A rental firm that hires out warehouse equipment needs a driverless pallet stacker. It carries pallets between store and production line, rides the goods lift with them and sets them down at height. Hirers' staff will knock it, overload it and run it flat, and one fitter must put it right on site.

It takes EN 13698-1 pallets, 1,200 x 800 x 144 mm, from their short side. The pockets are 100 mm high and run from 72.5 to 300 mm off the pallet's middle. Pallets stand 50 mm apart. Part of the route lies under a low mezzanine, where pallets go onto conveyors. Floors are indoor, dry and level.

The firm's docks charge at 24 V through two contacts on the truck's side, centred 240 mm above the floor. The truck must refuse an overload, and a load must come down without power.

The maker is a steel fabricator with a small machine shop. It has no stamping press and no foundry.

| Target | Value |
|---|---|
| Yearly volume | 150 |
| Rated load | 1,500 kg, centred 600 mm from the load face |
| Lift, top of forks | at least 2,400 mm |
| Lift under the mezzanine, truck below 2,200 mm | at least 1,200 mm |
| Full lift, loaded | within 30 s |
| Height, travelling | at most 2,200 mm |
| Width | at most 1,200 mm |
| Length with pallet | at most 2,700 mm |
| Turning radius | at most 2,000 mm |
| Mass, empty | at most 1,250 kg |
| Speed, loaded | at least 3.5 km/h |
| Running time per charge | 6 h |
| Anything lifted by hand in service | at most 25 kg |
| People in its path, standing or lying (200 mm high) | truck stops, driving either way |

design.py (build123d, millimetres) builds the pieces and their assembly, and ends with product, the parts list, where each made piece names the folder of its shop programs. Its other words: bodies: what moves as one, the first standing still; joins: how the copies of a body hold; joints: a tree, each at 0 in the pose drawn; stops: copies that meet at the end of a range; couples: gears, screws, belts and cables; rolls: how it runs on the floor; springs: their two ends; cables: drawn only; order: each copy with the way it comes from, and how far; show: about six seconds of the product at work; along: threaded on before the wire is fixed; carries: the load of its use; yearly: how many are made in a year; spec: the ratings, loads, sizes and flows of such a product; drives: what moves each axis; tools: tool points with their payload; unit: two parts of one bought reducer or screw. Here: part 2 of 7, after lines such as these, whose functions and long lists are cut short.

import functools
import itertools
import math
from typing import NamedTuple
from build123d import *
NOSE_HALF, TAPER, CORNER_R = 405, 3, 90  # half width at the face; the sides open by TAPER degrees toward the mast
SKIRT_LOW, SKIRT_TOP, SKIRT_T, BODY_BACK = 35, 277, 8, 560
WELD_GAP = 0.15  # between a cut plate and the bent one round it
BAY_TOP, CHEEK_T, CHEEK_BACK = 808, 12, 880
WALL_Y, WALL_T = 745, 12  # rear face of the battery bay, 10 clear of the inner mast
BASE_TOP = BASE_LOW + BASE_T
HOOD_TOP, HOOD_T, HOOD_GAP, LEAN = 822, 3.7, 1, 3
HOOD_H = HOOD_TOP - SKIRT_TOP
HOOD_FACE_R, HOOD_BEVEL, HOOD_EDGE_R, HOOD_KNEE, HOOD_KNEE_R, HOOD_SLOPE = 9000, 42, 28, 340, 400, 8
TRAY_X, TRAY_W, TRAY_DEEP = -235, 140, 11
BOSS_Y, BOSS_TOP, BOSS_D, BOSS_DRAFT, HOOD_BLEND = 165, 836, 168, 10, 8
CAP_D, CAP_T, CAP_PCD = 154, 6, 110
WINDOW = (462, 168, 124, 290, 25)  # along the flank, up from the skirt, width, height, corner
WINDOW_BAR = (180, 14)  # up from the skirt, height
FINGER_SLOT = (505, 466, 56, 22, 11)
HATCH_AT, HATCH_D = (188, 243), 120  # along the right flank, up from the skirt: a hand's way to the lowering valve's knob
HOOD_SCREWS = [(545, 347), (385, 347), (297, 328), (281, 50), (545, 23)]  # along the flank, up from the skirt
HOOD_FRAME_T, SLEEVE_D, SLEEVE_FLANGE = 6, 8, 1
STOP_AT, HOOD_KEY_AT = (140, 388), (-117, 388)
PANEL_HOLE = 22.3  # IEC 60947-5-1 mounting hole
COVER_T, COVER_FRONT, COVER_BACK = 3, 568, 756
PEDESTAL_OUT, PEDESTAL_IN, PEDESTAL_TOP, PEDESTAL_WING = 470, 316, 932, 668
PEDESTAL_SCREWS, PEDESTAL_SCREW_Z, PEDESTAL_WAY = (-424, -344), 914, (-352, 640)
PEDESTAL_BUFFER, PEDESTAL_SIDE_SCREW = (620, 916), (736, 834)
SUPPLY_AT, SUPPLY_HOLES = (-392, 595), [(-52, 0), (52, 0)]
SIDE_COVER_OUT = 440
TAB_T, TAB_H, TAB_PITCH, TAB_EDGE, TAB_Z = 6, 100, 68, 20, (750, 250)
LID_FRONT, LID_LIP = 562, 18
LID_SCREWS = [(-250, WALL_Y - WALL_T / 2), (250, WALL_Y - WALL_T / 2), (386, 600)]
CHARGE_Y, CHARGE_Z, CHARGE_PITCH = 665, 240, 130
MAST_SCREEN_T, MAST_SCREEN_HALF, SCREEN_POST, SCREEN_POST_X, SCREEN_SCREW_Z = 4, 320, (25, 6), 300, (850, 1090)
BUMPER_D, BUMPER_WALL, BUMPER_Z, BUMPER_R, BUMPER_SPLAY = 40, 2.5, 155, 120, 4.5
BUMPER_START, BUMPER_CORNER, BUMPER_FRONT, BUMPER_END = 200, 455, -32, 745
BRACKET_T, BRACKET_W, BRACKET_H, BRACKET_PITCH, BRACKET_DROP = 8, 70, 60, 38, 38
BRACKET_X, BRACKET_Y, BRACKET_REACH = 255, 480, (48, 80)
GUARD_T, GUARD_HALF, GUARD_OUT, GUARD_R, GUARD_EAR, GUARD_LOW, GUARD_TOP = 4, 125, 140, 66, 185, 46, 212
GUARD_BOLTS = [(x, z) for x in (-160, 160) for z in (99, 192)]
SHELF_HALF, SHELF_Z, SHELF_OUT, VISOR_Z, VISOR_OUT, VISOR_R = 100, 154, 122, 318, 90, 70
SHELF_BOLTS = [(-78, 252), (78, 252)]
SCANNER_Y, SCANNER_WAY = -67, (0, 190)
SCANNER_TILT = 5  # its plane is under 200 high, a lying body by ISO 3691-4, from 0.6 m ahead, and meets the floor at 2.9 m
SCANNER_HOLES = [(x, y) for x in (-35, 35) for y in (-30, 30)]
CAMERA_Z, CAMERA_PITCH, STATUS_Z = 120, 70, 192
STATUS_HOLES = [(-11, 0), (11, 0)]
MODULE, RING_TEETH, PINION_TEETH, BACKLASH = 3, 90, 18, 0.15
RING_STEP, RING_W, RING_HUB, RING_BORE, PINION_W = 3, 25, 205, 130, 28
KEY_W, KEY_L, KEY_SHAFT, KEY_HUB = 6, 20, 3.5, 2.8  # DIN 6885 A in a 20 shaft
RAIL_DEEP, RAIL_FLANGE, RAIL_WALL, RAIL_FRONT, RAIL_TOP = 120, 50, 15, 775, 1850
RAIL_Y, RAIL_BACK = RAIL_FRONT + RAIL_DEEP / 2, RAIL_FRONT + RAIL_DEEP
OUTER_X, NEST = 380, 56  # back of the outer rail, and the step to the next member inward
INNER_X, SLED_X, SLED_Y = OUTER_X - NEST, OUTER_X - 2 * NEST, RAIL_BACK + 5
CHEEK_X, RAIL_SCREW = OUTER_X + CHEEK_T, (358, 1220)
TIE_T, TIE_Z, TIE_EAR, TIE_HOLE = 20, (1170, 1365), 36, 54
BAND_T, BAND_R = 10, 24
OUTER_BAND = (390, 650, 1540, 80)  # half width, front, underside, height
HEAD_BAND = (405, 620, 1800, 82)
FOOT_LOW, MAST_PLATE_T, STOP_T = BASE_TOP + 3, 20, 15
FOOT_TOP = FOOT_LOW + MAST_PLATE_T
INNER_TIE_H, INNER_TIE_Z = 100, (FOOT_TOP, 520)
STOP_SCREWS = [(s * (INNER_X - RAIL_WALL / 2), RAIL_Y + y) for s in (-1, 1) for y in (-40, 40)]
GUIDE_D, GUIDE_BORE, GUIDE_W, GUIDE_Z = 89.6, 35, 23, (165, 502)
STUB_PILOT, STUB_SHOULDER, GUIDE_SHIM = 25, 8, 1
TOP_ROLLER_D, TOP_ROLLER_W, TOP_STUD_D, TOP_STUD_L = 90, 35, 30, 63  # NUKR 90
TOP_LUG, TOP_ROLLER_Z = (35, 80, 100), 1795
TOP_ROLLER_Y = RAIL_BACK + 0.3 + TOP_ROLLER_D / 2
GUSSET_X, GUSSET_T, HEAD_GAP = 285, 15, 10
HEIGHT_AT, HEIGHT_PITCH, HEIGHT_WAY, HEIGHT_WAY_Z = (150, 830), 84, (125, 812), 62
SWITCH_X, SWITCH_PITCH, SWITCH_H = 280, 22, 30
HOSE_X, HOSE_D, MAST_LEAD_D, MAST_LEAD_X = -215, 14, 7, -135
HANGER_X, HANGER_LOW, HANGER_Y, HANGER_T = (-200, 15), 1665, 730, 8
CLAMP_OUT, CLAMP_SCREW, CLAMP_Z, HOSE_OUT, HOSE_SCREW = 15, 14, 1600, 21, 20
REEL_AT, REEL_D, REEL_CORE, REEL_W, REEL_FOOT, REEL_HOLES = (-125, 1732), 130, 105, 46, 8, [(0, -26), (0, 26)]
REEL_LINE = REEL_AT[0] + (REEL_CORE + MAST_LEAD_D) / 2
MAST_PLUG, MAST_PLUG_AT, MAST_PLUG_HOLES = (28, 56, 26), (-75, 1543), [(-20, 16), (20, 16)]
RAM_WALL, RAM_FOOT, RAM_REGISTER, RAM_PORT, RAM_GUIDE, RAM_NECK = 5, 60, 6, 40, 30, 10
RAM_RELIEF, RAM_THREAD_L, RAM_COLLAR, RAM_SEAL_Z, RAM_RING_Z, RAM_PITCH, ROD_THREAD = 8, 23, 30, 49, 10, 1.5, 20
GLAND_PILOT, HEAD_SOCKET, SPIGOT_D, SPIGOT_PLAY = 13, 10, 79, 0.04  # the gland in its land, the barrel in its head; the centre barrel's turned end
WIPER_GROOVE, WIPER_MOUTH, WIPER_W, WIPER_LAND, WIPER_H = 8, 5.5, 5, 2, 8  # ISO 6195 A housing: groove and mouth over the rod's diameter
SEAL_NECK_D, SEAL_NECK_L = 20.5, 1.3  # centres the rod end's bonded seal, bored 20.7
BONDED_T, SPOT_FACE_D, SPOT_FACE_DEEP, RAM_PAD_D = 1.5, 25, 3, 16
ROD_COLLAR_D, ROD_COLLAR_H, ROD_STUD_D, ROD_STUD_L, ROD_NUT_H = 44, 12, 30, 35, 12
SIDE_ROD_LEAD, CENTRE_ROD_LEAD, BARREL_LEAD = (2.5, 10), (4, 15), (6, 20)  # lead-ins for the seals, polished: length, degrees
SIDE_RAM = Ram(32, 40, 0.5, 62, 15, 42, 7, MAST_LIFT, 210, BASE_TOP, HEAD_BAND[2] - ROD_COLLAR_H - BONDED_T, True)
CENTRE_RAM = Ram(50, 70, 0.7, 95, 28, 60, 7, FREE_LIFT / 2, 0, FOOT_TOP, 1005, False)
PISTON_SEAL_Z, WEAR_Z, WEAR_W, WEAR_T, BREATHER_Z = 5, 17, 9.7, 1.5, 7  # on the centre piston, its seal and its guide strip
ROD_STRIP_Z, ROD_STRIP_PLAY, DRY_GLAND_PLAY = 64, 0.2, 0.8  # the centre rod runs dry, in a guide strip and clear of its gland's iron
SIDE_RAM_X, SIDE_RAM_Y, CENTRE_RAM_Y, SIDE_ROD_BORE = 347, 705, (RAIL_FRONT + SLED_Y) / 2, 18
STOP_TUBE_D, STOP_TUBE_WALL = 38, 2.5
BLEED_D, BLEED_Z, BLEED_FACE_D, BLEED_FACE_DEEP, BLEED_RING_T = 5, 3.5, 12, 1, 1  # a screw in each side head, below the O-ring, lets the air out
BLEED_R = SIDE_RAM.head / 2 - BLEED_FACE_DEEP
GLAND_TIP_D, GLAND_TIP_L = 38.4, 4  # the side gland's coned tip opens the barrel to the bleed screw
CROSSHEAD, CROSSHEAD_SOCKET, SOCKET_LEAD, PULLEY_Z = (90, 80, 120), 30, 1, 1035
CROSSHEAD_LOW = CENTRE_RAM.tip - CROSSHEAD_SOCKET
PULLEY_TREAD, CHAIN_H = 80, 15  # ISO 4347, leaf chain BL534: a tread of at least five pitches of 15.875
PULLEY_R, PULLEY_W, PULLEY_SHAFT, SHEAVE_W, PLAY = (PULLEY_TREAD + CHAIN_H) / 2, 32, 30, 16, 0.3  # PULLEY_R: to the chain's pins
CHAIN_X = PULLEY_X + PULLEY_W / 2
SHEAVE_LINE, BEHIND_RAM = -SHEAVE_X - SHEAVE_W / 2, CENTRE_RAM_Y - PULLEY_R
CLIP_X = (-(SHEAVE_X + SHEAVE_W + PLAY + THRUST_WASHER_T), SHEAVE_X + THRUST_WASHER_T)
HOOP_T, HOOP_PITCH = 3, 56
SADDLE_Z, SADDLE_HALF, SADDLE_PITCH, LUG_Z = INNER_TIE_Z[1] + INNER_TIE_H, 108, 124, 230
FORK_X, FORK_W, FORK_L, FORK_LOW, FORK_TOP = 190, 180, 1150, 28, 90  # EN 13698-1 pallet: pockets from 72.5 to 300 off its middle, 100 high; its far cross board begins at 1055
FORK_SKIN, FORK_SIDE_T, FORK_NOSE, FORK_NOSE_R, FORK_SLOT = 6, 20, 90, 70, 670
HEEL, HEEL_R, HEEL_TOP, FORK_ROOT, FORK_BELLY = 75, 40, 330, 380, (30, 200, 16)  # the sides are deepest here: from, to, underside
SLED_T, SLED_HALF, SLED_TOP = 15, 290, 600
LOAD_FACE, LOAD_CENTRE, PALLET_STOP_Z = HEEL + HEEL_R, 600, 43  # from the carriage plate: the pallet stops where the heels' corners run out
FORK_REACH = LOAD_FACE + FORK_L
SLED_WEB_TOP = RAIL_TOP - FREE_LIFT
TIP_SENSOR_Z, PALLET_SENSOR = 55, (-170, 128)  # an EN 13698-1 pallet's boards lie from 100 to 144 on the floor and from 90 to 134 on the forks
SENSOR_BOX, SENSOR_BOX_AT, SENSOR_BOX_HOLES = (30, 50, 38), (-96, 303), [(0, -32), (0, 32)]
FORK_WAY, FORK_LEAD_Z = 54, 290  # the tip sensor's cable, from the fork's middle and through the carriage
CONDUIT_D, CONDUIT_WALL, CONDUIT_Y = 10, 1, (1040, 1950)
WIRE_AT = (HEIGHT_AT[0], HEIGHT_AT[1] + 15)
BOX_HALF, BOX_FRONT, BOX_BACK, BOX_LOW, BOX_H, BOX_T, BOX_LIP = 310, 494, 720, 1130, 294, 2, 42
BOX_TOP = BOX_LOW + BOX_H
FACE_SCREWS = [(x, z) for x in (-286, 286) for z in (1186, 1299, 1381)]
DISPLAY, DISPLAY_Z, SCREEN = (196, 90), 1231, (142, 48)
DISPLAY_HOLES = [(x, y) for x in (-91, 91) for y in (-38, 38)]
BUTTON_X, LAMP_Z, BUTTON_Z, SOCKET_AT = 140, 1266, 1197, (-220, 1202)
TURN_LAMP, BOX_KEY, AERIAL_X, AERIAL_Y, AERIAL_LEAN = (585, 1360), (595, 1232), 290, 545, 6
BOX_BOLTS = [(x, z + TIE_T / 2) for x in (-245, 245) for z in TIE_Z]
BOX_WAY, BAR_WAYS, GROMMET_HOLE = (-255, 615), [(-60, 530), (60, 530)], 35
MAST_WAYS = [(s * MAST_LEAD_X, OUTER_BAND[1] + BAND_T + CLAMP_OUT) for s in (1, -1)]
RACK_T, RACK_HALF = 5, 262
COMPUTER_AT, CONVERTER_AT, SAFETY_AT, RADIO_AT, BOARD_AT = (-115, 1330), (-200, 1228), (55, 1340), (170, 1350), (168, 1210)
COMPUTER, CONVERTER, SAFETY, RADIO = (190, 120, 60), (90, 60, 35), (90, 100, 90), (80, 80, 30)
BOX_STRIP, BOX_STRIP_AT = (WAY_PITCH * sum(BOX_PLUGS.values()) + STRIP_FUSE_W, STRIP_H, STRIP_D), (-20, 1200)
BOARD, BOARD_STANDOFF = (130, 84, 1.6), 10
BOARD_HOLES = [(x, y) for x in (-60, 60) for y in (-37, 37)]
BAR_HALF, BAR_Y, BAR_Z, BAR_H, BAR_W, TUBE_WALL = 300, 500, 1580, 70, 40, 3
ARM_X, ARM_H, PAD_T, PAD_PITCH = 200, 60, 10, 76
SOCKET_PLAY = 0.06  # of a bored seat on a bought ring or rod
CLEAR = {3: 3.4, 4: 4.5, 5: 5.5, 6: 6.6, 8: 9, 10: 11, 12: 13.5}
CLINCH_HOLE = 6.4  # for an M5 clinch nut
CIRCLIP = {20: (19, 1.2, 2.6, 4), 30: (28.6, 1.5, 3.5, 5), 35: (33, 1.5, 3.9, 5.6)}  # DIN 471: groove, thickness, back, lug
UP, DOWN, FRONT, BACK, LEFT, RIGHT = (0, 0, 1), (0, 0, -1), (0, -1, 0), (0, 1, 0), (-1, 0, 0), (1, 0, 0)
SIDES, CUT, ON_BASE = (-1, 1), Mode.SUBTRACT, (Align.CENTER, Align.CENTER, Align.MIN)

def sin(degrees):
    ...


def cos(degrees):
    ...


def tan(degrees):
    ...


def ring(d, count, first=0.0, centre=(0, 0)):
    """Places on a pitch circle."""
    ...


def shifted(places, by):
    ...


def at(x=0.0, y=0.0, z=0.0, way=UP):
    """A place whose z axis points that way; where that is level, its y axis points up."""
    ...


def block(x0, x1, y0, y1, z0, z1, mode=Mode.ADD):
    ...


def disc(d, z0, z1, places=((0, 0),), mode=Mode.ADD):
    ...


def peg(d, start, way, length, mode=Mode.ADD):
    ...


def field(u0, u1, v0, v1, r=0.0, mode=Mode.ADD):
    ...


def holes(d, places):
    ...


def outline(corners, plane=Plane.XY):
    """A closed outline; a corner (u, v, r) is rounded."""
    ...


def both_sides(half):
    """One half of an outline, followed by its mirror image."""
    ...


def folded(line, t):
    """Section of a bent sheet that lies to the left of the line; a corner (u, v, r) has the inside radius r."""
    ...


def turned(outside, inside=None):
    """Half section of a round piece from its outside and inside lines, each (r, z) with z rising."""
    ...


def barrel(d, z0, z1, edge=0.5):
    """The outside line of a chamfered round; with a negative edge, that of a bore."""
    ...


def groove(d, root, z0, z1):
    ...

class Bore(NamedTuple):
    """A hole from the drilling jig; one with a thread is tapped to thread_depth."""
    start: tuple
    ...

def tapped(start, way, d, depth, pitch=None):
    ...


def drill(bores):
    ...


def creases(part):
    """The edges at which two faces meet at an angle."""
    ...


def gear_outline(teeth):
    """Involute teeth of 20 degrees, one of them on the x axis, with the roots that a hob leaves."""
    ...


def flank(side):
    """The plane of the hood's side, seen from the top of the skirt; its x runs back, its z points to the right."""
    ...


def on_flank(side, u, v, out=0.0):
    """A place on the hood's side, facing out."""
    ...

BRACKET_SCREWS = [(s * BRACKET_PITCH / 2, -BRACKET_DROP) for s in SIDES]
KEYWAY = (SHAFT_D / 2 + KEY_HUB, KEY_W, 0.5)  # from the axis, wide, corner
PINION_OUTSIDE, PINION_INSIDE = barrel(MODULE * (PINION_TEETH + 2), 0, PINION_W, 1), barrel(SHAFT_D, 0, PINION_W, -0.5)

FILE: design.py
def make_steering_pinion():
    with BuildPart() as pinion:
        revolve(turned(PINION_OUTSIDE, PINION_INSIDE), Axis.Z)
        extrude(gear_outline(PINION_TEETH), PINION_W, dir=UP, mode=Mode.INTERSECT)
        with BuildSketch():
            field(0, KEYWAY[0], -KEY_W / 2, KEY_W / 2, KEYWAY[2])
        extrude(amount=PINION_W, mode=CUT)
    return pinion.part


# ======== Mast
def channel():
    """The rail's section: its back lies on the x axis."""
    half, w = RAIL_DEEP / 2, RAIL_WALL
    return outline(both_sides([(half, 0), (half, RAIL_FLANGE), (half - w, RAIL_FLANGE), (half - w, w)]))


OUTER_RAIL_BORES = [Bore((RAIL_DEEP / 2, OUTER_X - RAIL_SCREW[0], RAIL_SCREW[1] - BASE_TOP), LEFT, 6.8, 12, 8, 10)]


def make_outer_rail():
    with BuildPart() as rail:
        extrude(channel(), RAIL_TOP - BASE_TOP, dir=UP)
        drill(OUTER_RAIL_BORES)
    return rail.part


TOP_LUG_BORE = Bore((-TOP_LUG[0] / 2, TOP_ROLLER_Y - RAIL_BACK - TOP_LUG[1] / 2, 0), RIGHT, TOP_STUD_D, TOP_LUG[0] + 2)


def make_roller_lug():  # behind the outer rail's top: its roller backs the inner rail
    with BuildPart() as lug:
        Box(*TOP_LUG)
        drill([TOP_LUG_BORE])
    return lug.part


INNER_RAIL_BORES = [*[Bore((0, 0, z - FOOT_TOP), BACK, STUB_PILOT, RAIL_WALL + 1) for z in GUIDE_Z], *[tapped((y - RAIL_Y, RAIL_WALL / 2, RAIL_TOP - FOOT_TOP), DOWN, 8, 18) for _, y in STOP_SCREWS[:2]]]


def make_inner_rail():
    with BuildPart() as rail:
        extrude(channel(), RAIL_TOP - FOOT_TOP, dir=UP)
        drill(INNER_RAIL_BORES)
    return rail.part


TIE_BORES = [tapped((x, BOX_BACK, TIE_T / 2), BACK, 8, 16) for x, _ in BOX_BOLTS[1:3]]
SWITCH_AT = (SWITCH_X, (BOX_BACK + WALL_Y) / 2)
SWITCH_HOLES = [(s * SWITCH_PITCH / 2, 0) for s in SIDES]


def make_mast_tie():
    """Joins the outer rails, steadies the side rams and carries the control box."""
    x0, x1, nose, rail = SIDE_RAM_X - TIE_EAR, SIDE_RAM_X + TIE_EAR, SIDE_RAM_Y - TIE_EAR, OUTER_X - RAIL_FLANGE
    with BuildPart() as tie:
        with BuildSketch():
            add(outline(both_sides([(x0, BOX_BACK), (x0, nose, 30), (x1, nose, 30), (x1, RAIL_FRONT), (rail, RAIL_FRONT), (rail, WALL_Y, 4)])))
            holes(TIE_HOLE, [(s * SIDE_RAM_X, SIDE_RAM_Y) for s in SIDES])
            holes(4, shifted(SWITCH_HOLES, SWITCH_AT))
        extrude(amount=TIE_T)
        drill(TIE_BORES)
    return tie.part


def band(size, back):
    half, front = size[:2]
    return folded(both_sides([(-half, back), (-half, front, BAND_R)]), BAND_T)


PAD_HOLES = [(s * PAD_PITCH / 2, 0) for s in SIDES]
FRAME_BOLTS = [p for s in SIDES for p in shifted(PAD_HOLES, (s * ARM_X, BAR_Z))]


def make_outer_band():
    _, front, low, high = OUTER_BAND
    with BuildPart() as hoop:
        extrude(band(OUTER_BAND, RAIL_BACK - 12), high, dir=UP)
        for x, z in FRAME_BOLTS:
            peg(CLEAR[10], (x, front, z - low), BACK, BAND_T, CUT)
        for d, (x, z) in [(6, (REEL_LINE + CLAMP_SCREW, CLAMP_Z)), *[(4, p) for p in shifted(MAST_PLUG_HOLES, MAST_PLUG_AT)]]:
            peg(d, (x, front, z - low), BACK, BAND_T, CUT)
    return hoop.part


def make_head_band():
    with BuildPart() as hoop:
        extrude(band(HEAD_BAND, RAIL_FRONT + 10), HEAD_BAND[3], dir=UP)
    return hoop.part


def make_head_plate():
    half, front = HEAD_BAND[0] - BAND_T - WELD_GAP, HEAD_BAND[1] + BAND_T + WELD_GAP
    with BuildPart() as plate:
        with BuildSketch():
            add(outline(both_sides([(half, front, BAND_R), (half, RAIL_FRONT - HEAD_GAP), (INNER_X, RAIL_FRONT - HEAD_GAP), (INNER_X, RAIL_FRONT), (SLED_X - 30, RAIL_FRONT), (SLED_X - 60, HANGER_Y + HANGER_T, 30)])))
            holes(ROD_STUD_D + 1, [(s * SIDE_RAM_X, SIDE_RAM_Y) for s in SIDES])
        extrude(amount=MAST_PLATE_T)
    return plate.part


def make_head_gusset():  # takes a side ram's thrust into the rail
    top, front = HEAD_BAND[2], SIDE_RAM_Y - 15
    with BuildPart() as gusset:
        extrude(outline([(RAIL_FRONT, top), (front, top), (front, top - 15), (RAIL_FRONT - 15, top - 120), (RAIL_FRONT, top - 120)]), GUSSET_T, dir=UP)
    return gusset.part


def make_cable_hanger():
    """Under the inner mast's head: carries the cable reel."""
    (x0, x1), top = HANGER_X, HEAD_BAND[2]
    with BuildPart() as hanger:
        with BuildSketch():
            add(outline([(x0, top), (x0, HANGER_LOW, 20), (x1 - 70, HANGER_LOW, 20), (x1, top - 60, 20), (x1, top)]))
            holes(16, [REEL_AT])
            holes(CLEAR[6], shifted(REEL_HOLES, REEL_AT))
        extrude(amount=HANGER_T)
    return hanger.part


def make_stop_plate():
    with BuildPart() as plate:
        with BuildSketch():
            add(outline(both_sides([(SLED_X - 60, RAIL_Y, 20), (SLED_X - 30, RAIL_FRONT), (INNER_X + 4, RAIL_FRONT, 4), (INNER_X + 4, RAIL_BACK, 4)])))
            holes(CLEAR[8], STOP_SCREWS)
        extrude(amount=STOP_T)
    return plate.part


def make_foot_plate():
    with BuildPart() as plate:
        with BuildSketch():
            field(-INNER_X, INNER_X, RAIL_FRONT - MAST_PLATE_T, RAIL_BACK)
            field(HEIGHT_AT[0] - 60, HEIGHT_AT[0] + 60, HEIGHT_AT[1] - 39, HEIGHT_AT[1] + 39, 18, CUT)
            holes(CLEAR[10], [(0, CENTRE_RAM_Y)])
        extrude(amount=MAST_PLATE_T)
    return plate.part


def make_inner_tie():
    with BuildPart() as tie:
        block(-INNER_X + 8, INNER_X - 8, 0, INNER_TIE_H, 0, MAST_PLATE_T)
        disc(6, 0, MAST_PLATE_T, [(x, INNER_TIE_H / 2) for x in (SHEAVE_LINE + CLAMP_SCREW, MAST_LEAD_X + CLAMP_SCREW, HOSE_X + HOSE_SCREW)], CUT)
    return tie.part


STUB_CLIP = STUB_SHOULDER + GUIDE_W + 2 * GUIDE_SHIM
STUB = [(STUB_PILOT / 2 - 1.1, -12), (STUB_PILOT / 2 - 0.1, -11), (STUB_PILOT / 2 - 0.1, 0), (22, 0), (24, 2), (24, STUB_SHOULDER - 0.5), (23.5, STUB_SHOULDER), (GUIDE_BORE / 2, STUB_SHOULDER),
        *groove(GUIDE_BORE, CIRCLIP[35][0], STUB_CLIP, STUB_CLIP + 1.6), (GUIDE_BORE / 2, STUB_CLIP + 4), (GUIDE_BORE / 2 - 1, STUB_CLIP + 5)]


def make_stub_axle():
    with BuildPart() as stub:
        revolve(turned(STUB), Axis.Z)
    return stub.part


# ======== Rams, single-acting: at the sides plungers, whose pistons only guide and stop them; in the centre a sealed piston
def tube_d(ram):
    return ram.bore + 2 * RAM_WALL


def tube_l(ram):
    return RAM_REGISTER + RAM_GUIDE + ram.stop + ram.stroke


def head_z(ram):
    return ram.base + RAM_FOOT + tube_l(ram)


def head_h(ram):
    return ram.land + RAM_RELIEF + RAM_THREAD_L


def wiper_z(ram):
    """From the barrel's top."""
    return head_h(ram) + RAM_COLLAR - WIPER_LAND - WIPER_W


def piston_z(ram):
    return ram.base + RAM_FOOT + RAM_REGISTER


def rod_z(ram):
    return piston_z(ram) + RAM_GUIDE + RAM_NECK


def gland_thread(ram):
    return ram.bore + 8


def foot_line(ram):
    r, top = ram.bore / 2 - 0.1, RAM_FOOT + RAM_REGISTER
    return [*barrel(tube_d(ram), 0, RAM_FOOT, 2), (r, RAM_FOOT), (r, top - 2), (r - 1, top - 1), (RAM_PAD_D / 2, top - 1), (RAM_PAD_D / 2, top)]


def port_r(ram):
    return tube_d(ram) / 2 - SPOT_FACE_DEEP


def foot_bores(ram):
    """The piston rests on the pad; one way leads through the pad, the other beside it, under the piston."""
    r, top = port_r(ram), RAM_FOOT + RAM_REGISTER
    return [tapped((0, 0, 0), UP, 10, 18), Bore((0, -r, RAM_PORT), BACK, 12.5, r + 15, 14, 16), Bore((0, 0, top), DOWN, 10, top - RAM_PORT), Bore((0, RAM_PAD_D / 2 + 4, top - 1), DOWN, 6, top - 1 - RAM_PORT)]


def head_lines(ram):
    socket, land, thread = tube_d(ram) / 2 + WELD_GAP if ram.plunger else SPIGOT_D / 2, ram.bore / 2 + 2, gland_thread(ram) / 2
    z0, z1 = ram.land + 3, ram.land + RAM_RELIEF
    return barrel(ram.head, -HEAD_SOCKET, head_h(ram), 1), [(socket + 0.5, -HEAD_SOCKET), (socket, 0.5 - HEAD_SOCKET), (socket, 0), (land, 0), (land, ram.land),
                                                           (thread - 0.54 * RAM_PITCH, z0), (thread + 0.25, z0), (thread + 0.25, z1), (thread, z1), (thread, head_h(ram))]


def head_bores(ram):
    """The bleed screw's port, or the breather's."""
    wall = (ram.head - ram.bore) / 2
    return [tapped((0, -BLEED_R, BLEED_Z), BACK, BLEED_D, wall - BLEED_FACE_DEEP)] if ram.plunger else [Bore((0, -ram.head / 2, BREATHER_Z), BACK, 9, wall + 3, 10, wall)]


def gland_lines(ram):
    nose, thread, bore = ram.bore + 3.94, gland_thread(ram), ram.rod + (0.1 if ram.plunger else DRY_GLAND_PLAY)
    pilot, step, seat, wiper = ram.land - GLAND_PILOT, ram.land + RAM_RELIEF + 1, head_h(ram), wiper_z(ram)
    if ram.plunger:
        tip = [(GLAND_TIP_D / 2, 0), (nose / 2, GLAND_TIP_L), *groove(nose, ram.bore - 0.8, RAM_RING_Z - 2, RAM_RING_Z + 2)]
        housing = groove(bore, ram.seal, RAM_SEAL_Z, RAM_SEAL_Z + ram.seal_h + 1)
    else:  # its slim nose lets the air by to the breather
        tip = [*barrel(ram.rod + 8, 0, pilot)[:2], (ram.rod / 2 + 4, pilot - 1), (nose / 2 - 1, pilot - 1), (nose / 2, pilot)]
        housing = groove(bore, ram.rod + ROD_STRIP_PLAY + 2 * WEAR_T, ROD_STRIP_Z, ROD_STRIP_Z + WEAR_W)
    outside = [*tip, (nose / 2, step), (thread / 2 - 1, step), (thread / 2, step + 1), *groove(thread, thread - 2.4, seat - 4, seat)[:3], *barrel(ram.head, seat, seat + RAM_COLLAR, 1)]
    inside = [(bore / 2 + 0.5, 0), (bore / 2, 0.5), *housing, *groove(bore, ram.rod + WIPER_GROOVE, wiper, wiper + WIPER_W)[:3],
              ((ram.rod + WIPER_MOUTH) / 2, wiper + WIPER_W), *barrel(ram.rod + WIPER_MOUTH, wiper, seat + RAM_COLLAR, -0.5)[2:]]
    return outside, inside


def gland_bores(ram):
    """Holes for a pin spanner."""
    return [Bore((s * ram.head / 2, 0, wiper_z(ram) - 5), (-s, 0, 0), 6, 5) for s in SIDES]


PISTON_SEAT = RAM_GUIDE + RAM_NECK
PISTON_TOP = PISTON_SEAT + 22
PISTON_WAY = [(4, 0), (4, PISTON_TOP)]


def piston_line(ram):
    neck, thread, guide = ram.rod / 2 - 0.5, ROD_THREAD / 2, barrel(ram.bore - ram.play, 0, RAM_GUIDE, 1)
    seal = [] if ram.plunger else [*groove(ram.bore - ram.play, ram.seal, PISTON_SEAL_Z, PISTON_SEAL_Z + ram.seal_h + 1), *groove(ram.bore - ram.play, ram.bore - 2 * WEAR_T, WEAR_Z, WEAR_Z + WEAR_W)]
    return [*guide[:2], *seal, *guide[2:], (neck, RAM_GUIDE), (neck, PISTON_SEAT), *groove(ROD_THREAD, ROD_THREAD - 2.4, PISTON_SEAT, PISTON_SEAT + 4)[1:], (thread, PISTON_TOP - 1), (thread - 1, PISTON_TOP)]


def piston_bores(ram):
    """A cross hole that lets the oil round a plunger, or two holes for a pin spanner."""
    neck = ram.rod / 2 - 0.5
    return [Bore((neck, 0, RAM_GUIDE + RAM_NECK / 2), LEFT, 5, neck)] if ram.plunger else [Bore((s * 20, 0, 0), UP, 6, 6) for s in SIDES]


def rod_bores(ram):
    ends = [((0, 0, 0), UP), ((0, 0, ram.tip - rod_z(ram)), DOWN)]
    return [tapped(*end, ROD_THREAD, 26, RAM_PITCH) for end in (ends if ram is SIDE_RAM else ends[:1])]


def rod_line(ram):
    r, top, (lead, angle) = ram.rod / 2, ram.tip - rod_z(ram), SIDE_ROD_LEAD if ram is SIDE_RAM else CENTRE_ROD_LEAD
    return [(r - lead * tan(angle), 0), (r, lead), (r, top - lead), (r - lead * tan(angle), top)]


def tube_lines(ram):
    """A barrel that a seal runs in has a lead-in at its mouth, and a spigot, true to its bore, that centres the head."""
    r, top, (lead, angle) = ram.bore / 2, tube_l(ram), BARREL_LEAD
    if ram.plunger:
        return [(r + RAM_WALL, 0), (r + RAM_WALL, top)], [(r, 0), (r, top)]
    spigot, root = (SPIGOT_D - SPIGOT_PLAY) / 2, top - HEAD_SOCKET - 1
    return [(r + RAM_WALL, 0), (r + RAM_WALL, root - 1), (spigot, root), (spigot, top - 0.5), (spigot - 0.5, top)], [(r, 0), (r, top - lead), (r + lead * tan(angle), top)]


def ram_foot(ram):
    with BuildPart() as foot:
        revolve(turned(foot_line(ram)), Axis.Z)
        peg(SPOT_FACE_D, (0, -port_r(ram), RAM_PORT), FRONT, SPOT_FACE_DEEP + 1, CUT)
        drill(foot_bores(ram))
    return foot.part


def ram_tube(ram):
    with BuildPart() as tube:
        revolve(turned(*tube_lines(ram)), Axis.Z)
    return tube.part


def ram_head(ram):
    with BuildPart() as head:
        revolve(turned(*head_lines(ram)), Axis.Z)
        if ram.plunger:
            peg(BLEED_FACE_D, (0, -BLEED_R, BLEED_Z), FRONT, BLEED_FACE_DEEP + 1, CUT)
        drill(head_bores(ram))
    return head.part


def ram_gland(ram):
    with BuildPart() as gland:
        revolve(turned(*gland_lines(ram)), Axis.Z)
        drill(gland_bores(ram))
    return gland.part


def ram_piston(ram):
    with BuildPart() as piston:
        revolve(turned(piston_line(ram), PISTON_WAY if ram.plunger else None), Axis.Z)
        drill(piston_bores(ram))
    return piston.part


def make_side_foot():
    return ram_foot(SIDE_RAM)


def make_side_barrel():
    return ram_tube(SIDE_RAM)


def make_side_head():
    return ram_head(SIDE_RAM)


def make_side_gland():
    return ram_gland(SIDE_RAM)


def make_side_piston():
    return ram_piston(SIDE_RAM)


def make_stop_tube():
    """Keeps piston and gland apart at full lift, against buckling."""
    with BuildPart() as tube:
        disc(STOP_TUBE_D, 0, SIDE_RAM.stop)
        disc(STOP_TUBE_D - 2 * STOP_TUBE_WALL, 0, SIDE_RAM.stop, mode=CUT)
    return tube.part


SIDE_ROD_WAY = [(SIDE_ROD_BORE / 2, z) for z in (0, SIDE_RAM.tip - rod_z(SIDE_RAM))]


def make_side_rod():
    """Hollow: the left one carries the oil up to the inner mast."""
    with BuildPart() as rod:
        revolve(turned(rod_line(SIDE_RAM), SIDE_ROD_WAY), Axis.Z)
        drill(rod_bores(SIDE_RAM))
    return rod.part


ROD_END_LOW, ROD_END_RELIEF, ROD_END_TOP = -24, -SEAL_NECK_L - 4, ROD_COLLAR_H + ROD_STUD_L
ROD_END = [*barrel(ROD_THREAD, ROD_END_LOW, 0, 1)[:2], *groove(ROD_THREAD, ROD_THREAD - 2.4, ROD_END_RELIEF, -SEAL_NECK_L), (SEAL_NECK_D / 2, 0.25 - SEAL_NECK_L), (SEAL_NECK_D / 2, 0), *barrel(ROD_COLLAR_D, 0, ROD_COLLAR_H),
           *groove(ROD_STUD_D, ROD_STUD_D - 2.4, ROD_COLLAR_H, ROD_COLLAR_H + 4)[1:], *barrel(ROD_STUD_D, 0, ROD_END_TOP, 1)[2:]]
ROD_END_WAY = [(4, ROD_END_LOW), (4, ROD_END_TOP)]
ROD_END_BORES = [tapped((0, 0, ROD_END_TOP), DOWN, 14, 14, RAM_PITCH), *[Bore((0, s * ROD_COLLAR_D / 2, ROD_COLLAR_H / 2), (0, -s, 0), 6, 6) for s in SIDES]]


def make_rod_end():
    """Shuts a side rod and has its port, each sealed on turned faces; its neck centres the seal. The head plate rests on its collar, which a pin spanner holds."""
    with BuildPart() as end:
        revolve(turned(ROD_END, ROD_END_WAY), Axis.Z)
        drill(ROD_END_BORES)
    return end.part


def make_centre_foot():
    return ram_foot(CENTRE_RAM)


def make_centre_barrel():
    return ram_tube(CENTRE_RAM)


def make_centre_head():
    return ram_head(CENTRE_RAM)


def make_centre_gland():
    return ram_gland(CENTRE_RAM)


def make_centre_piston():
    return ram_piston(CENTRE_RAM)


def make_centre_rod():
    with BuildPart() as rod:
        revolve(turned(rod_line(CENTRE_RAM)), Axis.Z)
        drill(rod_bores(CENTRE_RAM))
    return rod.part


SADDLE_BORES = [tapped((s * SADDLE_PITCH / 2, CENTRE_RAM_Y, MAST_PLATE_T / 2), FRONT, 8, 20) for s in SIDES]


def make_saddle():
    """Welded to the upper inner tie: anchors the chains, and steadies the centre barrel, which is only strapped to it."""
    with BuildPart() as saddle:
        with BuildSketch():
            add(outline(both_sides([(SADDLE_HALF, RAIL_FRONT - MAST_PLATE_T), (SADDLE_HALF, CENTRE_RAM_Y - 25, 10), (SADDLE_HALF - 25, CENTRE_RAM_Y)])))
            holes(tube_d(CENTRE_RAM), [(0, CENTRE_RAM_Y)])
            holes(CLEAR[12], [(s * CHAIN_X, BEHIND_RAM) for s in SIDES])
            holes(12, [(SHEAVE_LINE, BEHIND_RAM)])
        extrude(amount=MAST_PLATE_T)
        drill(SADDLE_BORES)
    return saddle.part


# ======== Crosshead
SHAFT_Z = PULLEY_Z - CROSSHEAD_LOW
HOOP_HOLES = [(s * HOOP_PITCH / 2, 0) for s in SIDES]
CROSSHEAD_BORES = [Bore((0, -CROSSHEAD[1] / 2, CROSSHEAD_SOCKET / 2), BACK, 6.8, 22, 8, 18), Bore((0, -CROSSHEAD[1] / 2, SHAFT_Z), BACK, 6.8, 32, 8, 28),
                   *[tapped((x, y, CROSSHEAD[2]), DOWN, 6, 12) for x, y in HOOP_HOLES]]
PULLEY_SHAFT_LINE = [(PULLEY_SHAFT / 2 - 1, CLIP_X[0] - 5), (PULLEY_SHAFT / 2 - 0.02, CLIP_X[0] - 4), *groove(PULLEY_SHAFT - 0.04, CIRCLIP[30][0], CLIP_X[0] - 1.6, CLIP_X[0]),
                     *groove(PULLEY_SHAFT - 0.04, CIRCLIP[30][0], CLIP_X[1], CLIP_X[1] + 1.6), (PULLEY_SHAFT / 2 - 0.02, CLIP_X[1] + 4), (PULLEY_SHAFT / 2 - 1, CLIP_X[1] + 5)]
PULLEY_D, BUSH_OD = 2 * PULLEY_R + 8, 34
PULLEY_OUTSIDE = [*barrel(PULLEY_D, 0, PULLEY_W)[:2], *groove(PULLEY_D, 2 * PULLEY_R - CHAIN_H, 4, PULLEY_W - 4), *barrel(PULLEY_D, 0, PULLEY_W)[2:]]
PULLEY_INSIDE = barrel(BUSH_OD, 0, PULLEY_W, -1)
SHEAVE_OUTSIDE = [*barrel(PULLEY_D, 0, SHEAVE_W)[:2], *groove(PULLEY_D, 2 * PULLEY_R - 7, 4, SHEAVE_W - 4), *barrel(PULLEY_D, 0, SHEAVE_W)[2:]]
SHEAVE_INSIDE = barrel(PULLEY_SHAFT + 0.2, 0, SHEAVE_W, -0.5)


def make_crosshead():
    w, d, h = CROSSHEAD
    with BuildPart() as head:
        Box(w, d, h, align=ON_BASE)
        disc(CENTRE_RAM.rod + SOCKET_PLAY, 0, CROSSHEAD_SOCKET, mode=CUT)
        chamfer(head.edges().filter_by(GeomType.CIRCLE).sort_by(Axis.Z)[0], SOCKET_LEAD)
        peg(PULLEY_SHAFT, (-w / 2, 0, SHAFT_Z), RIGHT, w, CUT)
        drill(CROSSHEAD_BORES)
    return head.part


def make_pulley_shaft():
    """Ground to Ra 0.4: the pulleys' PTFE-lined bushes run on it."""
    with BuildPart() as shaft:
        revolve(turned(PULLEY_SHAFT_LINE), Axis.Z)
    return shaft.part


def make_chain_pulley():
    with BuildPart() as pulley:
        revolve(turned(PULLEY_OUTSIDE, PULLEY_INSIDE), Axis.Z)
    return pulley.part


def make_cable_sheave():
    with BuildPart() as sheave:
        revolve(turned(SHEAVE_OUTSIDE, SHEAVE_INSIDE), Axis.Z)
    return sheave.part


def make_chain_hoop():
    """Keeps the chains from jumping off their pulleys."""
    left, right, top = CLIP_X[0] - 10, CLIP_X[1] + 10, HOOP_T
    with BuildPart() as hoop:
        extrude(Plane.XZ * folded([(right, -80), (right, top, 10), (left, top, 10), (left, -80)], HOOP_T), 25, both=True)
        disc(CLEAR[6], 0, HOOP_T, HOOP_HOLES, CUT)
    return hoop.part


# ======== Carriage and forks
def make_carriage_plate():
    notch = FORK_W / 2 - FORK_SIDE_T - 3
    with BuildPart() as plate:
        with BuildSketch():
            add(outline(both_sides([(SLED_HALF, FORK_LOW), (SLED_HALF, SLED_TOP, 30)])))
            for s in SIDES:
                field(s * (FORK_X - notch), s * (FORK_X + notch), 0, FORK_TOP - FORK_SKIN - 1, 6, CUT)
            field(-190, 190, 350, SLED_TOP - 80, 40, CUT)
            holes(18, [PALLET_SENSOR])
            holes(4, shifted(SENSOR_BOX_HOLES, SENSOR_BOX_AT))
            holes(16, [(s * (FORK_X - FORK_WAY), FORK_LEAD_Z) for s in SIDES])
        extrude(amount=SLED_T)
    return plate.part


def make_carriage_web():
    front = RAIL_Y - 42
    with BuildPart() as web:
        with BuildSketch():
            add(outline([(front, FOOT_TOP, 15), (SLED_Y, FOOT_TOP), (SLED_Y, SLED_WEB_TOP), (front, SLED_WEB_TOP, 15)]))
            holes(STUB_PILOT, [(RAIL_Y, z) for z in GUIDE_Z])
        extrude(amount=MAST_PLATE_T)
    return web.part


def make_chain_lug():  # takes a chain, and on the right the height encoder's wire
    y = CENTRE_RAM_Y + PULLEY_R
    with BuildPart() as lug:
        with BuildSketch():
            add(outline([(CHAIN_X - 16, SLED_Y), (CHAIN_X - 16, y - 6), (CHAIN_X - 4, y - 18), (HEIGHT_AT[0] - 25, y - 18, 10), (HEIGHT_AT[0] - 15, HEIGHT_AT[1] + 5, 6), (HEIGHT_AT[0] + 15, HEIGHT_AT[1] + 5, 6), (HEIGHT_AT[0] + 30, SLED_Y)]))
            holes(CLEAR[12], [(CHAIN_X, y)])
            holes(5, [WIRE_AT])
        extrude(amount=MAST_PLATE_T)
    return lug.part


def make_fork_side():
    """Flush with the fork's top as far as FORK_ROOT, so that no weld ends in the heel's corner."""
    top, end, (y0, y1, low) = FORK_TOP - FORK_SKIN, FORK_REACH - FORK_NOSE, FORK_BELLY
    with BuildPart() as side:
        extrude(outline([(0, FORK_LOW), (y0, low), (y1, low), (FORK_ROOT, FORK_LOW), (end, FORK_LOW), (end, top), (FORK_ROOT, top), (FORK_ROOT, FORK_TOP),
                         (HEEL, FORK_TOP, HEEL_R), (HEEL, HEEL_TOP), (0, HEEL_TOP)]), FORK_SIDE_T, dir=UP)
    return side.part


def make_heel_tie():  # over all four heels, so that the inner ones take their share
    with BuildPart() as tie:
        extrude(outline(both_sides([(SLED_HALF, 0), (SLED_HALF, HEEL, 8)])), MAST_PLATE_T, dir=UP)
    return tie.part

def make_pallet_stop():  # between the forks: it meets the pallet's middle block, and so keeps the boards off the heels' corners
    with BuildPart() as stop:
        with BuildSketch():
            field(FORK_W / 2 - FORK_X, FORK_X - FORK_W / 2, 0, LOAD_FACE)
        extrude(amount=MAST_PLATE_T)
    return stop.part


def make_fork_top():
    half, inner = FORK_W / 2, FORK_W / 2 - FORK_SIDE_T - WELD_GAP
    with BuildPart() as top:
        with BuildSketch():
            add(outline(both_sides([(inner, 0), (inner, FORK_ROOT + WELD_GAP), (half, FORK_ROOT + WELD_GAP), (half, FORK_REACH, FORK_NOSE_R)])))
            holes(12, [(s * FORK_WAY, HEEL / 2) for s in SIDES])  # for the tip sensor's cable
            with Locations((0, FORK_SLOT)):
                SlotOverall(90, 44, mode=CUT)
            add(outline(both_sides([(55, FORK_REACH - 120, 8), (55, FORK_REACH - 25, 45)])), mode=CUT)  # window to the tip sensor
        extrude(amount=FORK_SKIN)
    return top.part


def make_fork_conduit():  # keeps the tip sensor's cable from between fork and leg
    with BuildPart() as tube:
        disc(CONDUIT_D, *CONDUIT_Y)
        disc(CONDUIT_D - 2 * CONDUIT_WALL, *CONDUIT_Y, mode=CUT)
    return tube.part


def make_fork_nose():
    """Its ends are butt-welded to the fork's sides, which so carry a load on the tip past the sensor's window."""
    half = FORK_W / 2
    with BuildPart() as nose:
        extrude(folded(both_sides([(half, -FORK_NOSE), (half, 0, FORK_NOSE_R - FORK_SKIN)]), FORK_SKIN), FORK_TOP - FORK_SKIN - FORK_LOW, dir=UP)
        peg(18, (0, 0, TIP_SENSOR_Z - FORK_LOW), FRONT, FORK_SKIN, CUT)
    return nose.part


# ======== Hood and covers
@functools.cache
def hood_form(wall=0.0, past=0.0):
    """The hood as a solid, less a wall all round, and carried on past its open bottom and back."""
    slope = Plane((0, HOOD_KNEE, HOOD_H), x_dir=RIGHT, z_dir=(0, -tan(HOOD_SLOPE), 1))
    top = BOSS_TOP - SKIRT_TOP - wall
    with BuildPart() as form:
        with BuildSketch(Plane.YZ):
            Polygon((-30, -past), (BODY_BACK + 3 * past, -past), (BODY_BACK + past, HOOD_H - wall), (-30, HOOD_H - wall), align=None)
            with Locations((HOOD_FACE_R * cos(LEAN), -HOOD_FACE_R * sin(LEAN))):
                Circle(HOOD_FACE_R - wall, mode=Mode.INTERSECT)
        extrude(amount=NOSE_HALF + 100, both=True)
        split(bisect_by=slope.offset(-wall), keep=Keep.BOTTOM)
        fillet([e for e in form.edges().filter_by(Axis.X) if abs(e.center().Y - HOOD_KNEE) < 5], HOOD_KNEE_R - wall)
        split(bisect_by=flank(1).offset(-wall), keep=Keep.BOTTOM)
        split(bisect_by=flank(-1).offset(wall), keep=Keep.TOP)
        fillet([e for e in form.edges() if e.center().Y < 40 and abs(e.center().X) > 300 and 100 < e.center().Z < 400], CORNER_R - wall)
        chamfer([e for e in form.edges() if e.center().Z > 450 and (e.center().Y < 60 or e.center().Y < BODY_BACK - 1 and abs(e.center().X) > 1)], HOOD_BEVEL - wall / 2)
        fillet([e for e in creases(form.part) if e.center().Z > 400 and e.center().Y < BODY_BACK - 1], HOOD_EDGE_R - wall)
        r = BOSS_D / 2 - wall * tan(45 - BOSS_DRAFT / 2)
        with Locations((0, BOSS_Y, top - 65)):
            Cone(r + 65 * tan(BOSS_DRAFT), r, 65, align=ON_BASE)
        fillet(form.edges(Select.NEW), HOOD_BLEND + wall)
        fillet(form.edges().group_by(Axis.Z)[-1], HOOD_BLEND - wall)
        with BuildPart(mode=CUT) as tray:  # for documents, open to the front
            for rise in (0, 20):
                grow = 1.5 * rise + 0.3 * wall
                with BuildSketch(slope.offset(rise - TRAY_DEEP - wall)):
                    field(TRAY_X - TRAY_W / 2 - grow, TRAY_X + TRAY_W / 2 + grow, -420 - grow, -50 + grow, 20 + grow)
            loft()
            fillet(tray.faces().sort_by(Axis(slope.origin, slope.z_dir))[0].edges(), HOOD_BLEND + wall)
        fillet(form.edges(Select.NEW), HOOD_BLEND - wall)
    return form.part


CAP_SCREWS = ring(CAP_PCD, 3, 90, (0, BOSS_Y))
HOOD_BORES = [*[Bore(tuple(on_flank(s, u, v).position - Vector(0, 0, SKIRT_TOP)), tuple(flank(s).z_dir * -s), SLEEVE_D + 1, 8) for s in SIDES for u, v in HOOD_SCREWS],
              Bore(tuple(on_flank(1, *HATCH_AT).position - Vector(0, 0, SKIRT_TOP)), tuple(flank(1).z_dir * -1), HATCH_D, 8),
              *[Bore((x, y, HOOD_H), DOWN, PANEL_HOLE, 8) for x, y in (STOP_AT, HOOD_KEY_AT)], *[Bore((x, y, BOSS_TOP - SKIRT_TOP), DOWN, CLEAR[5], 8) for x, y in CAP_SCREWS]]
# The openings are routed while the hood lies on its right side.
ROUTER_PLANE = Plane(flank(-1).from_local_coords(WINDOW[:2]), x_dir=flank(1).x_dir, z_dir=flank(1).z_dir)
WINDOW_PANES = [(s * WINDOW[3] / 2, WINDOW_BAR[0] - WINDOW[1] + s * WINDOW_BAR[1] / 2) for s in SIDES]  # each from the window's end to its bar
HOOD_OPENINGS = {**{f"{name} window": ((0, (end + bar) / 2), (WINDOW[2], abs(end - bar), WINDOW[4])) for name, (end, bar) in zip(("lower", "upper"), WINDOW_PANES)},
                 "finger slot": ((FINGER_SLOT[0] - WINDOW[0], FINGER_SLOT[1] - WINDOW[1]), FINGER_SLOT[2:])}


def make_hood():
    with BuildPart() as hood:
        add(hood_form())
        split(bisect_by=Plane.XY.offset(HOOD_GAP))
        add(hood_form(HOOD_T, 5), mode=CUT)
        with BuildSketch(ROUTER_PLANE):
            for middle, (w, h, r) in HOOD_OPENINGS.values():
                with Locations(middle):
                    RectangleRounded(w, h, r) if 2 * r < h else SlotOverall(w, h)
        extrude(amount=60, both=True, mode=CUT)
        drill(HOOD_BORES)
    return hood.part


def make_hood_cap():
    with BuildPart() as cap:
        disc(CAP_D, 0, CAP_T)
        disc(5, 0, CAP_T, ring(CAP_PCD, 3, 90), CUT)
    return cap.part


def cover_screws(out, heights):
    return [(out - TAB_EDGE, z + s * TAB_PITCH / 2) for z in heights for s in SIDES]


CHARGE_HOLES = [(s * CHARGE_PITCH / 2, 0) for s in SIDES]


def make_pedestal():
    t, out, inner, lip = COVER_T, -PEDESTAL_OUT, -PEDESTAL_IN, -CHEEK_X - 1
    with BuildPart() as shell:
        extrude(Pos(0, 0, SKIRT_LOW) * folded([(lip, COVER_BACK), (out, COVER_BACK, t), (out, COVER_FRONT, t), (inner, COVER_FRONT, t), (inner, PEDESTAL_WING)], t), PEDESTAL_TOP - SKIRT_LOW, dir=UP)
        block(lip, 0, COVER_FRONT - 1, COVER_BACK, 0, BAY_TOP + 1, CUT)
        for d, x, z in [*[(CLEAR[6], -x, z) for x, z in cover_screws(PEDESTAL_OUT, TAB_Z[:1])], *[(CLEAR[5], x, PEDESTAL_SCREW_Z) for x in PEDESTAL_SCREWS]]:
            peg(d, (x, COVER_FRONT, z), BACK, t, CUT)
        for x, z in cover_screws(PEDESTAL_OUT, TAB_Z):
            peg(CLEAR[6], (-x, COVER_BACK, z), FRONT, t, CUT)
        for d, (y, z) in [(40, (CHARGE_Y, CHARGE_Z)), *[(CLINCH_HOLE, p) for p in (*shifted(CHARGE_HOLES, (CHARGE_Y, CHARGE_Z)), PEDESTAL_BUFFER, PEDESTAL_SIDE_SCREW)]]:
            peg(d, (out, y, z), RIGHT, t, CUT)
    return shell.part


def make_pedestal_cap():
    t, gap = COVER_T, COVER_T + 3.5
    x0, x1, front = -PEDESTAL_OUT + gap, -PEDESTAL_IN - gap, COVER_FRONT + COVER_T
    with BuildPart() as cap:
        extrude(Plane.YZ.offset(x0) * folded([(COVER_BACK - gap, 0), (front, 0, t), (front, -32)], t), x1 - x0, dir=RIGHT)
        block(-SIDE_RAM_X - 34, 0, PEDESTAL_WING, COVER_BACK, -t, 0, CUT)
        disc(GROMMET_HOLE, -t, 0, [PEDESTAL_WAY], CUT)
        disc(CLEAR[4], -t, 0, shifted(SUPPLY_HOLES, SUPPLY_AT), CUT)
        for x in PEDESTAL_SCREWS:
            peg(CLINCH_HOLE, (x, front, PEDESTAL_SCREW_Z - PEDESTAL_TOP), BACK, t, CUT)
    return cap.part


def make_side_cover():
    t, out, lip = COVER_T, SIDE_COVER_OUT, CHEEK_X + 1
    with BuildPart() as cover:
        extrude(Pos(0, 0, SKIRT_LOW) * folded([(lip, COVER_FRONT), (out, COVER_FRONT, t), (out, COVER_BACK, t), (lip, COVER_BACK)], t), BAY_TOP - 1 - SKIRT_LOW, dir=UP)
        for x, z in cover_screws(out, TAB_Z):
            peg(CLEAR[6], (x, COVER_BACK, z), FRONT, t, CUT)
    return cover.part


def make_battery_lid():
    t, x0, post = COVER_T, -PEDESTAL_IN + 2, SCREEN_POST_X - SCREEN_POST[0] / 2 - 5
    with BuildPart() as lid:
        extrude(Plane.YZ.offset(x0) * folded([(WALL_Y, t), (LID_FRONT, t, 2.5), (LID_FRONT, t - LID_LIP)], t), SIDE_COVER_OUT - x0, dir=RIGHT)
        with BuildSketch():
            field(SIDE_RAM_X - 30, SIDE_RAM_X + 30, SIDE_RAM_Y - 30, WALL_Y + 60, 28)
            for s in SIDES:
                field(s * post, s * SIDE_RAM_X, WALL_Y - WALL_T - 4, WALL_Y + 60, 3)
        extrude(amount=t, mode=CUT)
        disc(CLEAR[6], 0, t, LID_SCREWS, CUT)
    return lid.part


def make_screen_post():  # from the rear wall to the lower mast tie
    with BuildPart() as post:
        with BuildSketch():
            field(-SCREEN_POST[0] / 2, SCREEN_POST[0] / 2, BAY_TOP, TIE_Z[0])
            holes(6, [(0, z) for z in SCREEN_SCREW_Z])
        extrude(amount=SCREEN_POST[1])
    return post.part


SCREEN_SCREWS = [(s * SCREEN_POST_X, z) for s in SIDES for z in SCREEN_SCREW_Z]


def make_mast_screen():  # a clear pane from the battery lid to the control box keeps hands out of the mast
    with BuildPart() as pane:
        with BuildSketch():
            field(-MAST_SCREEN_HALF, MAST_SCREEN_HALF, BAY_TOP + COVER_T + 2, BOX_LOW - 2, 6)
            holes(SLEEVE_D + 1, SCREEN_SCREWS)
        extrude(amount=MAST_SCREEN_T)
    return pane.part


# ======== Bumpers and scanner guard
BUMPER_TURN = 90 - BUMPER_SPLAY
BUMPER_TAIL = (BUMPER_CORNER + (BUMPER_END - BUMPER_FRONT) * tan(BUMPER_SPLAY), BUMPER_END)


def make_bumper():
    with BuildPart() as bumper:
        with BuildLine() as path:
            FilletPolyline((BUMPER_START, BUMPER_FRONT), (BUMPER_CORNER, BUMPER_FRONT), BUMPER_TAIL, radius=BUMPER_R)
        with BuildSketch(Plane((BUMPER_START, BUMPER_FRONT, 0), z_dir=RIGHT)):
            Circle(BUMPER_D / 2)
            Circle(BUMPER_D / 2 - BUMPER_WALL, mode=CUT)
        sweep(path=path.wire())
    return bumper.part


def bumper_bracket(reach):
    t = BRACKET_T
    with BuildPart() as bracket:
        extrude(Plane.ZY * folded([(reach, 0), (0, 0, 1.5 * t), (0, -BRACKET_H)], t), BRACKET_W / 2, both=True)
        disc(CLEAR[8], 0, t, BRACKET_SCREWS, CUT)
    return bracket.part


def make_front_bracket():
    return bumper_bracket(BRACKET_REACH[0])


def make_side_bracket():
    return bumper_bracket(BRACKET_REACH[1])


def make_scanner_guard():
    t = GUARD_T
    with BuildPart() as guard:
        extrude(Pos(0, 0, GUARD_LOW) * folded(both_sides([(-GUARD_EAR, -t), (-GUARD_HALF, -t, t), (-GUARD_HALF, -GUARD_OUT, GUARD_R - t)]), t), GUARD_TOP - GUARD_LOW, dir=UP)
        for x, z in GUARD_BOLTS:
            peg(CLEAR[8], (x, 0, z), FRONT, t, CUT)
        for d, x, z in [(CLEAR[8], 0, STATUS_Z), *[(CLEAR[3], x, STATUS_Z) for x, _ in STATUS_HOLES], (16, 0, CAMERA_Z), *[(CLEAR[4], s * CAMERA_PITCH / 2, CAMERA_Z) for s in SIDES]]:
            peg(d, (x, -GUARD_OUT, z), BACK, t, CUT)
    return guard.part


def make_guard_rim():
    half, out = GUARD_HALF - GUARD_T - WELD_GAP, GUARD_OUT - GUARD_T - WELD_GAP
    with BuildPart() as rim:
        extrude(outline(both_sides([(half, -out, GUARD_R - GUARD_T), (half, -12), (58, -12, 4), (58, SCANNER_Y - 59, 20)])), GUARD_T, dir=UP)
    return rim.part


SCANNER = at(0, SCANNER_Y, SHELF_Z) * Rot(SCANNER_TILT, 0, 0)


def make_scanner_bracket():
    t = GUARD_T
    root = SHELF_Z - t / cos(SCANNER_TILT) - SCANNER_Y * tan(SCANNER_TILT)
    with BuildPart() as bracket:
        extrude(Plane.YZ * folded([(-SHELF_OUT, root - SHELF_OUT * tan(SCANNER_TILT)), (0, root, t), (0, VISOR_Z, t), (-VISOR_OUT, VISOR_Z)], t), SHELF_HALF, both=True)
        fillet(bracket.edges().filter_by(Axis.Z).group_by(Axis.Z)[-1], VISOR_R)
        with BuildSketch(Plane(SCANNER)):
            with Locations(*SCANNER_HOLES):
                Circle(CLEAR[5] / 2)
            with Locations(*[(s * SHELF_HALF, -SHELF_OUT - SCANNER_Y) for s in SIDES]):
                RegularPolygon(45, 4)
        extrude(amount=-t, mode=CUT)
        for d, (x, z) in [(30, SCANNER_WAY), *[(CLEAR[8], p) for p in SHELF_BOLTS]]:
            peg(d, (x, 0, z), FRONT, t, CUT)
    return bracket.part


# ======== Control box
def make_box_shell():
    t, front = BOX_T, BOX_FRONT + BOX_T
    with BuildPart() as shell:
        extrude(Pos(0, 0, BOX_LOW) * folded(both_sides([(BOX_HALF - BOX_LIP, front), (BOX_HALF, front, t), (BOX_HALF, BOX_BACK, t)]), t), BOX_H, dir=UP)
        for x, z in FACE_SCREWS:
            peg(CLINCH_HOLE, (x, front, z), BACK, t, CUT)
        for x, z in BOX_BOLTS:
            peg(CLEAR[8], (x, BOX_BACK, z), FRONT, t, CUT)
        for s, (y, z) in ((-1, TURN_LAMP), (1, TURN_LAMP), (-1, BOX_KEY)):
            peg(PANEL_HOLE, (s * BOX_HALF, y, z), (-s, 0, 0), t, CUT)
    return shell.part


def box_end():
    half, front, lip = BOX_HALF - BOX_T - WELD_GAP, BOX_FRONT + 2 * BOX_T + WELD_GAP, BOX_HALF - BOX_LIP - WELD_GAP
    return outline(both_sides([(lip, BOX_FRONT + BOX_T + WELD_GAP), (lip, front), (half, front, BOX_T), (half, BOX_BACK - BOX_T - WELD_GAP, BOX_T)]))


def make_box_floor():
    with BuildPart() as floor:
        extrude(box_end(), BOX_T, dir=UP)
        disc(GROMMET_HOLE, 0, BOX_T, [BOX_WAY], CUT)
    return floor.part


def make_box_roof():
    with BuildPart() as roof:
        extrude(box_end(), BOX_T, dir=UP)
        disc(GROMMET_HOLE, 0, BOX_T, BAR_WAYS + MAST_WAYS, CUT)
        disc(10.5, 0, BOX_T, [(s * AERIAL_X, AERIAL_Y) for s in SIDES], CUT)
    return roof.part


FACE_DEVICES = [*[(s * BUTTON_X, z) for z in (LAMP_Z, BUTTON_Z) for s in SIDES], SOCKET_AT]


def make_box_face():
    with BuildPart() as face:
        with BuildSketch():
            field(-BOX_HALF, BOX_HALF, BOX_LOW, BOX_TOP, 3)
            field(-82, 82, DISPLAY_Z - 32, DISPLAY_Z + 32, 2, CUT)
            holes(CLEAR[5], FACE_SCREWS)
            holes(CLEAR[4], shifted(DISPLAY_HOLES, (0, DISPLAY_Z)))
            holes(PANEL_HOLE, FACE_DEVICES)
        extrude(amount=BOX_T)
    return face.part


def ears(size):
    """The two screw holes of a flanged module."""
    return [(s * (size[0] / 2 + 6), 0) for s in SIDES]


RACK_SCREWS = [p for size, place in ((COMPUTER, COMPUTER_AT), (CONVERTER, CONVERTER_AT), (SAFETY, SAFETY_AT), (RADIO, RADIO_AT), (BOX_STRIP, BOX_STRIP_AT)) for p in shifted(ears(size), place)]


def make_rack_plate():
    with BuildPart() as plate:
        with BuildSketch():
            field(-RACK_HALF, RACK_HALF, BOX_LOW + 15, BOX_TOP - 15, 6)
            holes(CLEAR[8], BOX_BOLTS)
            holes(4, RACK_SCREWS)
            holes(3, shifted(BOARD_HOLES, BOARD_AT))
        extrude(amount=RACK_T)
    return plate.part


def make_interface_board():  # switches lamps, horn and pump contactor
    with BuildPart() as board:
        with BuildSketch():
            Rectangle(*BOARD[:2])
            holes(3.2, BOARD_HOLES)
        extrude(amount=BOARD[2])
    return board.part
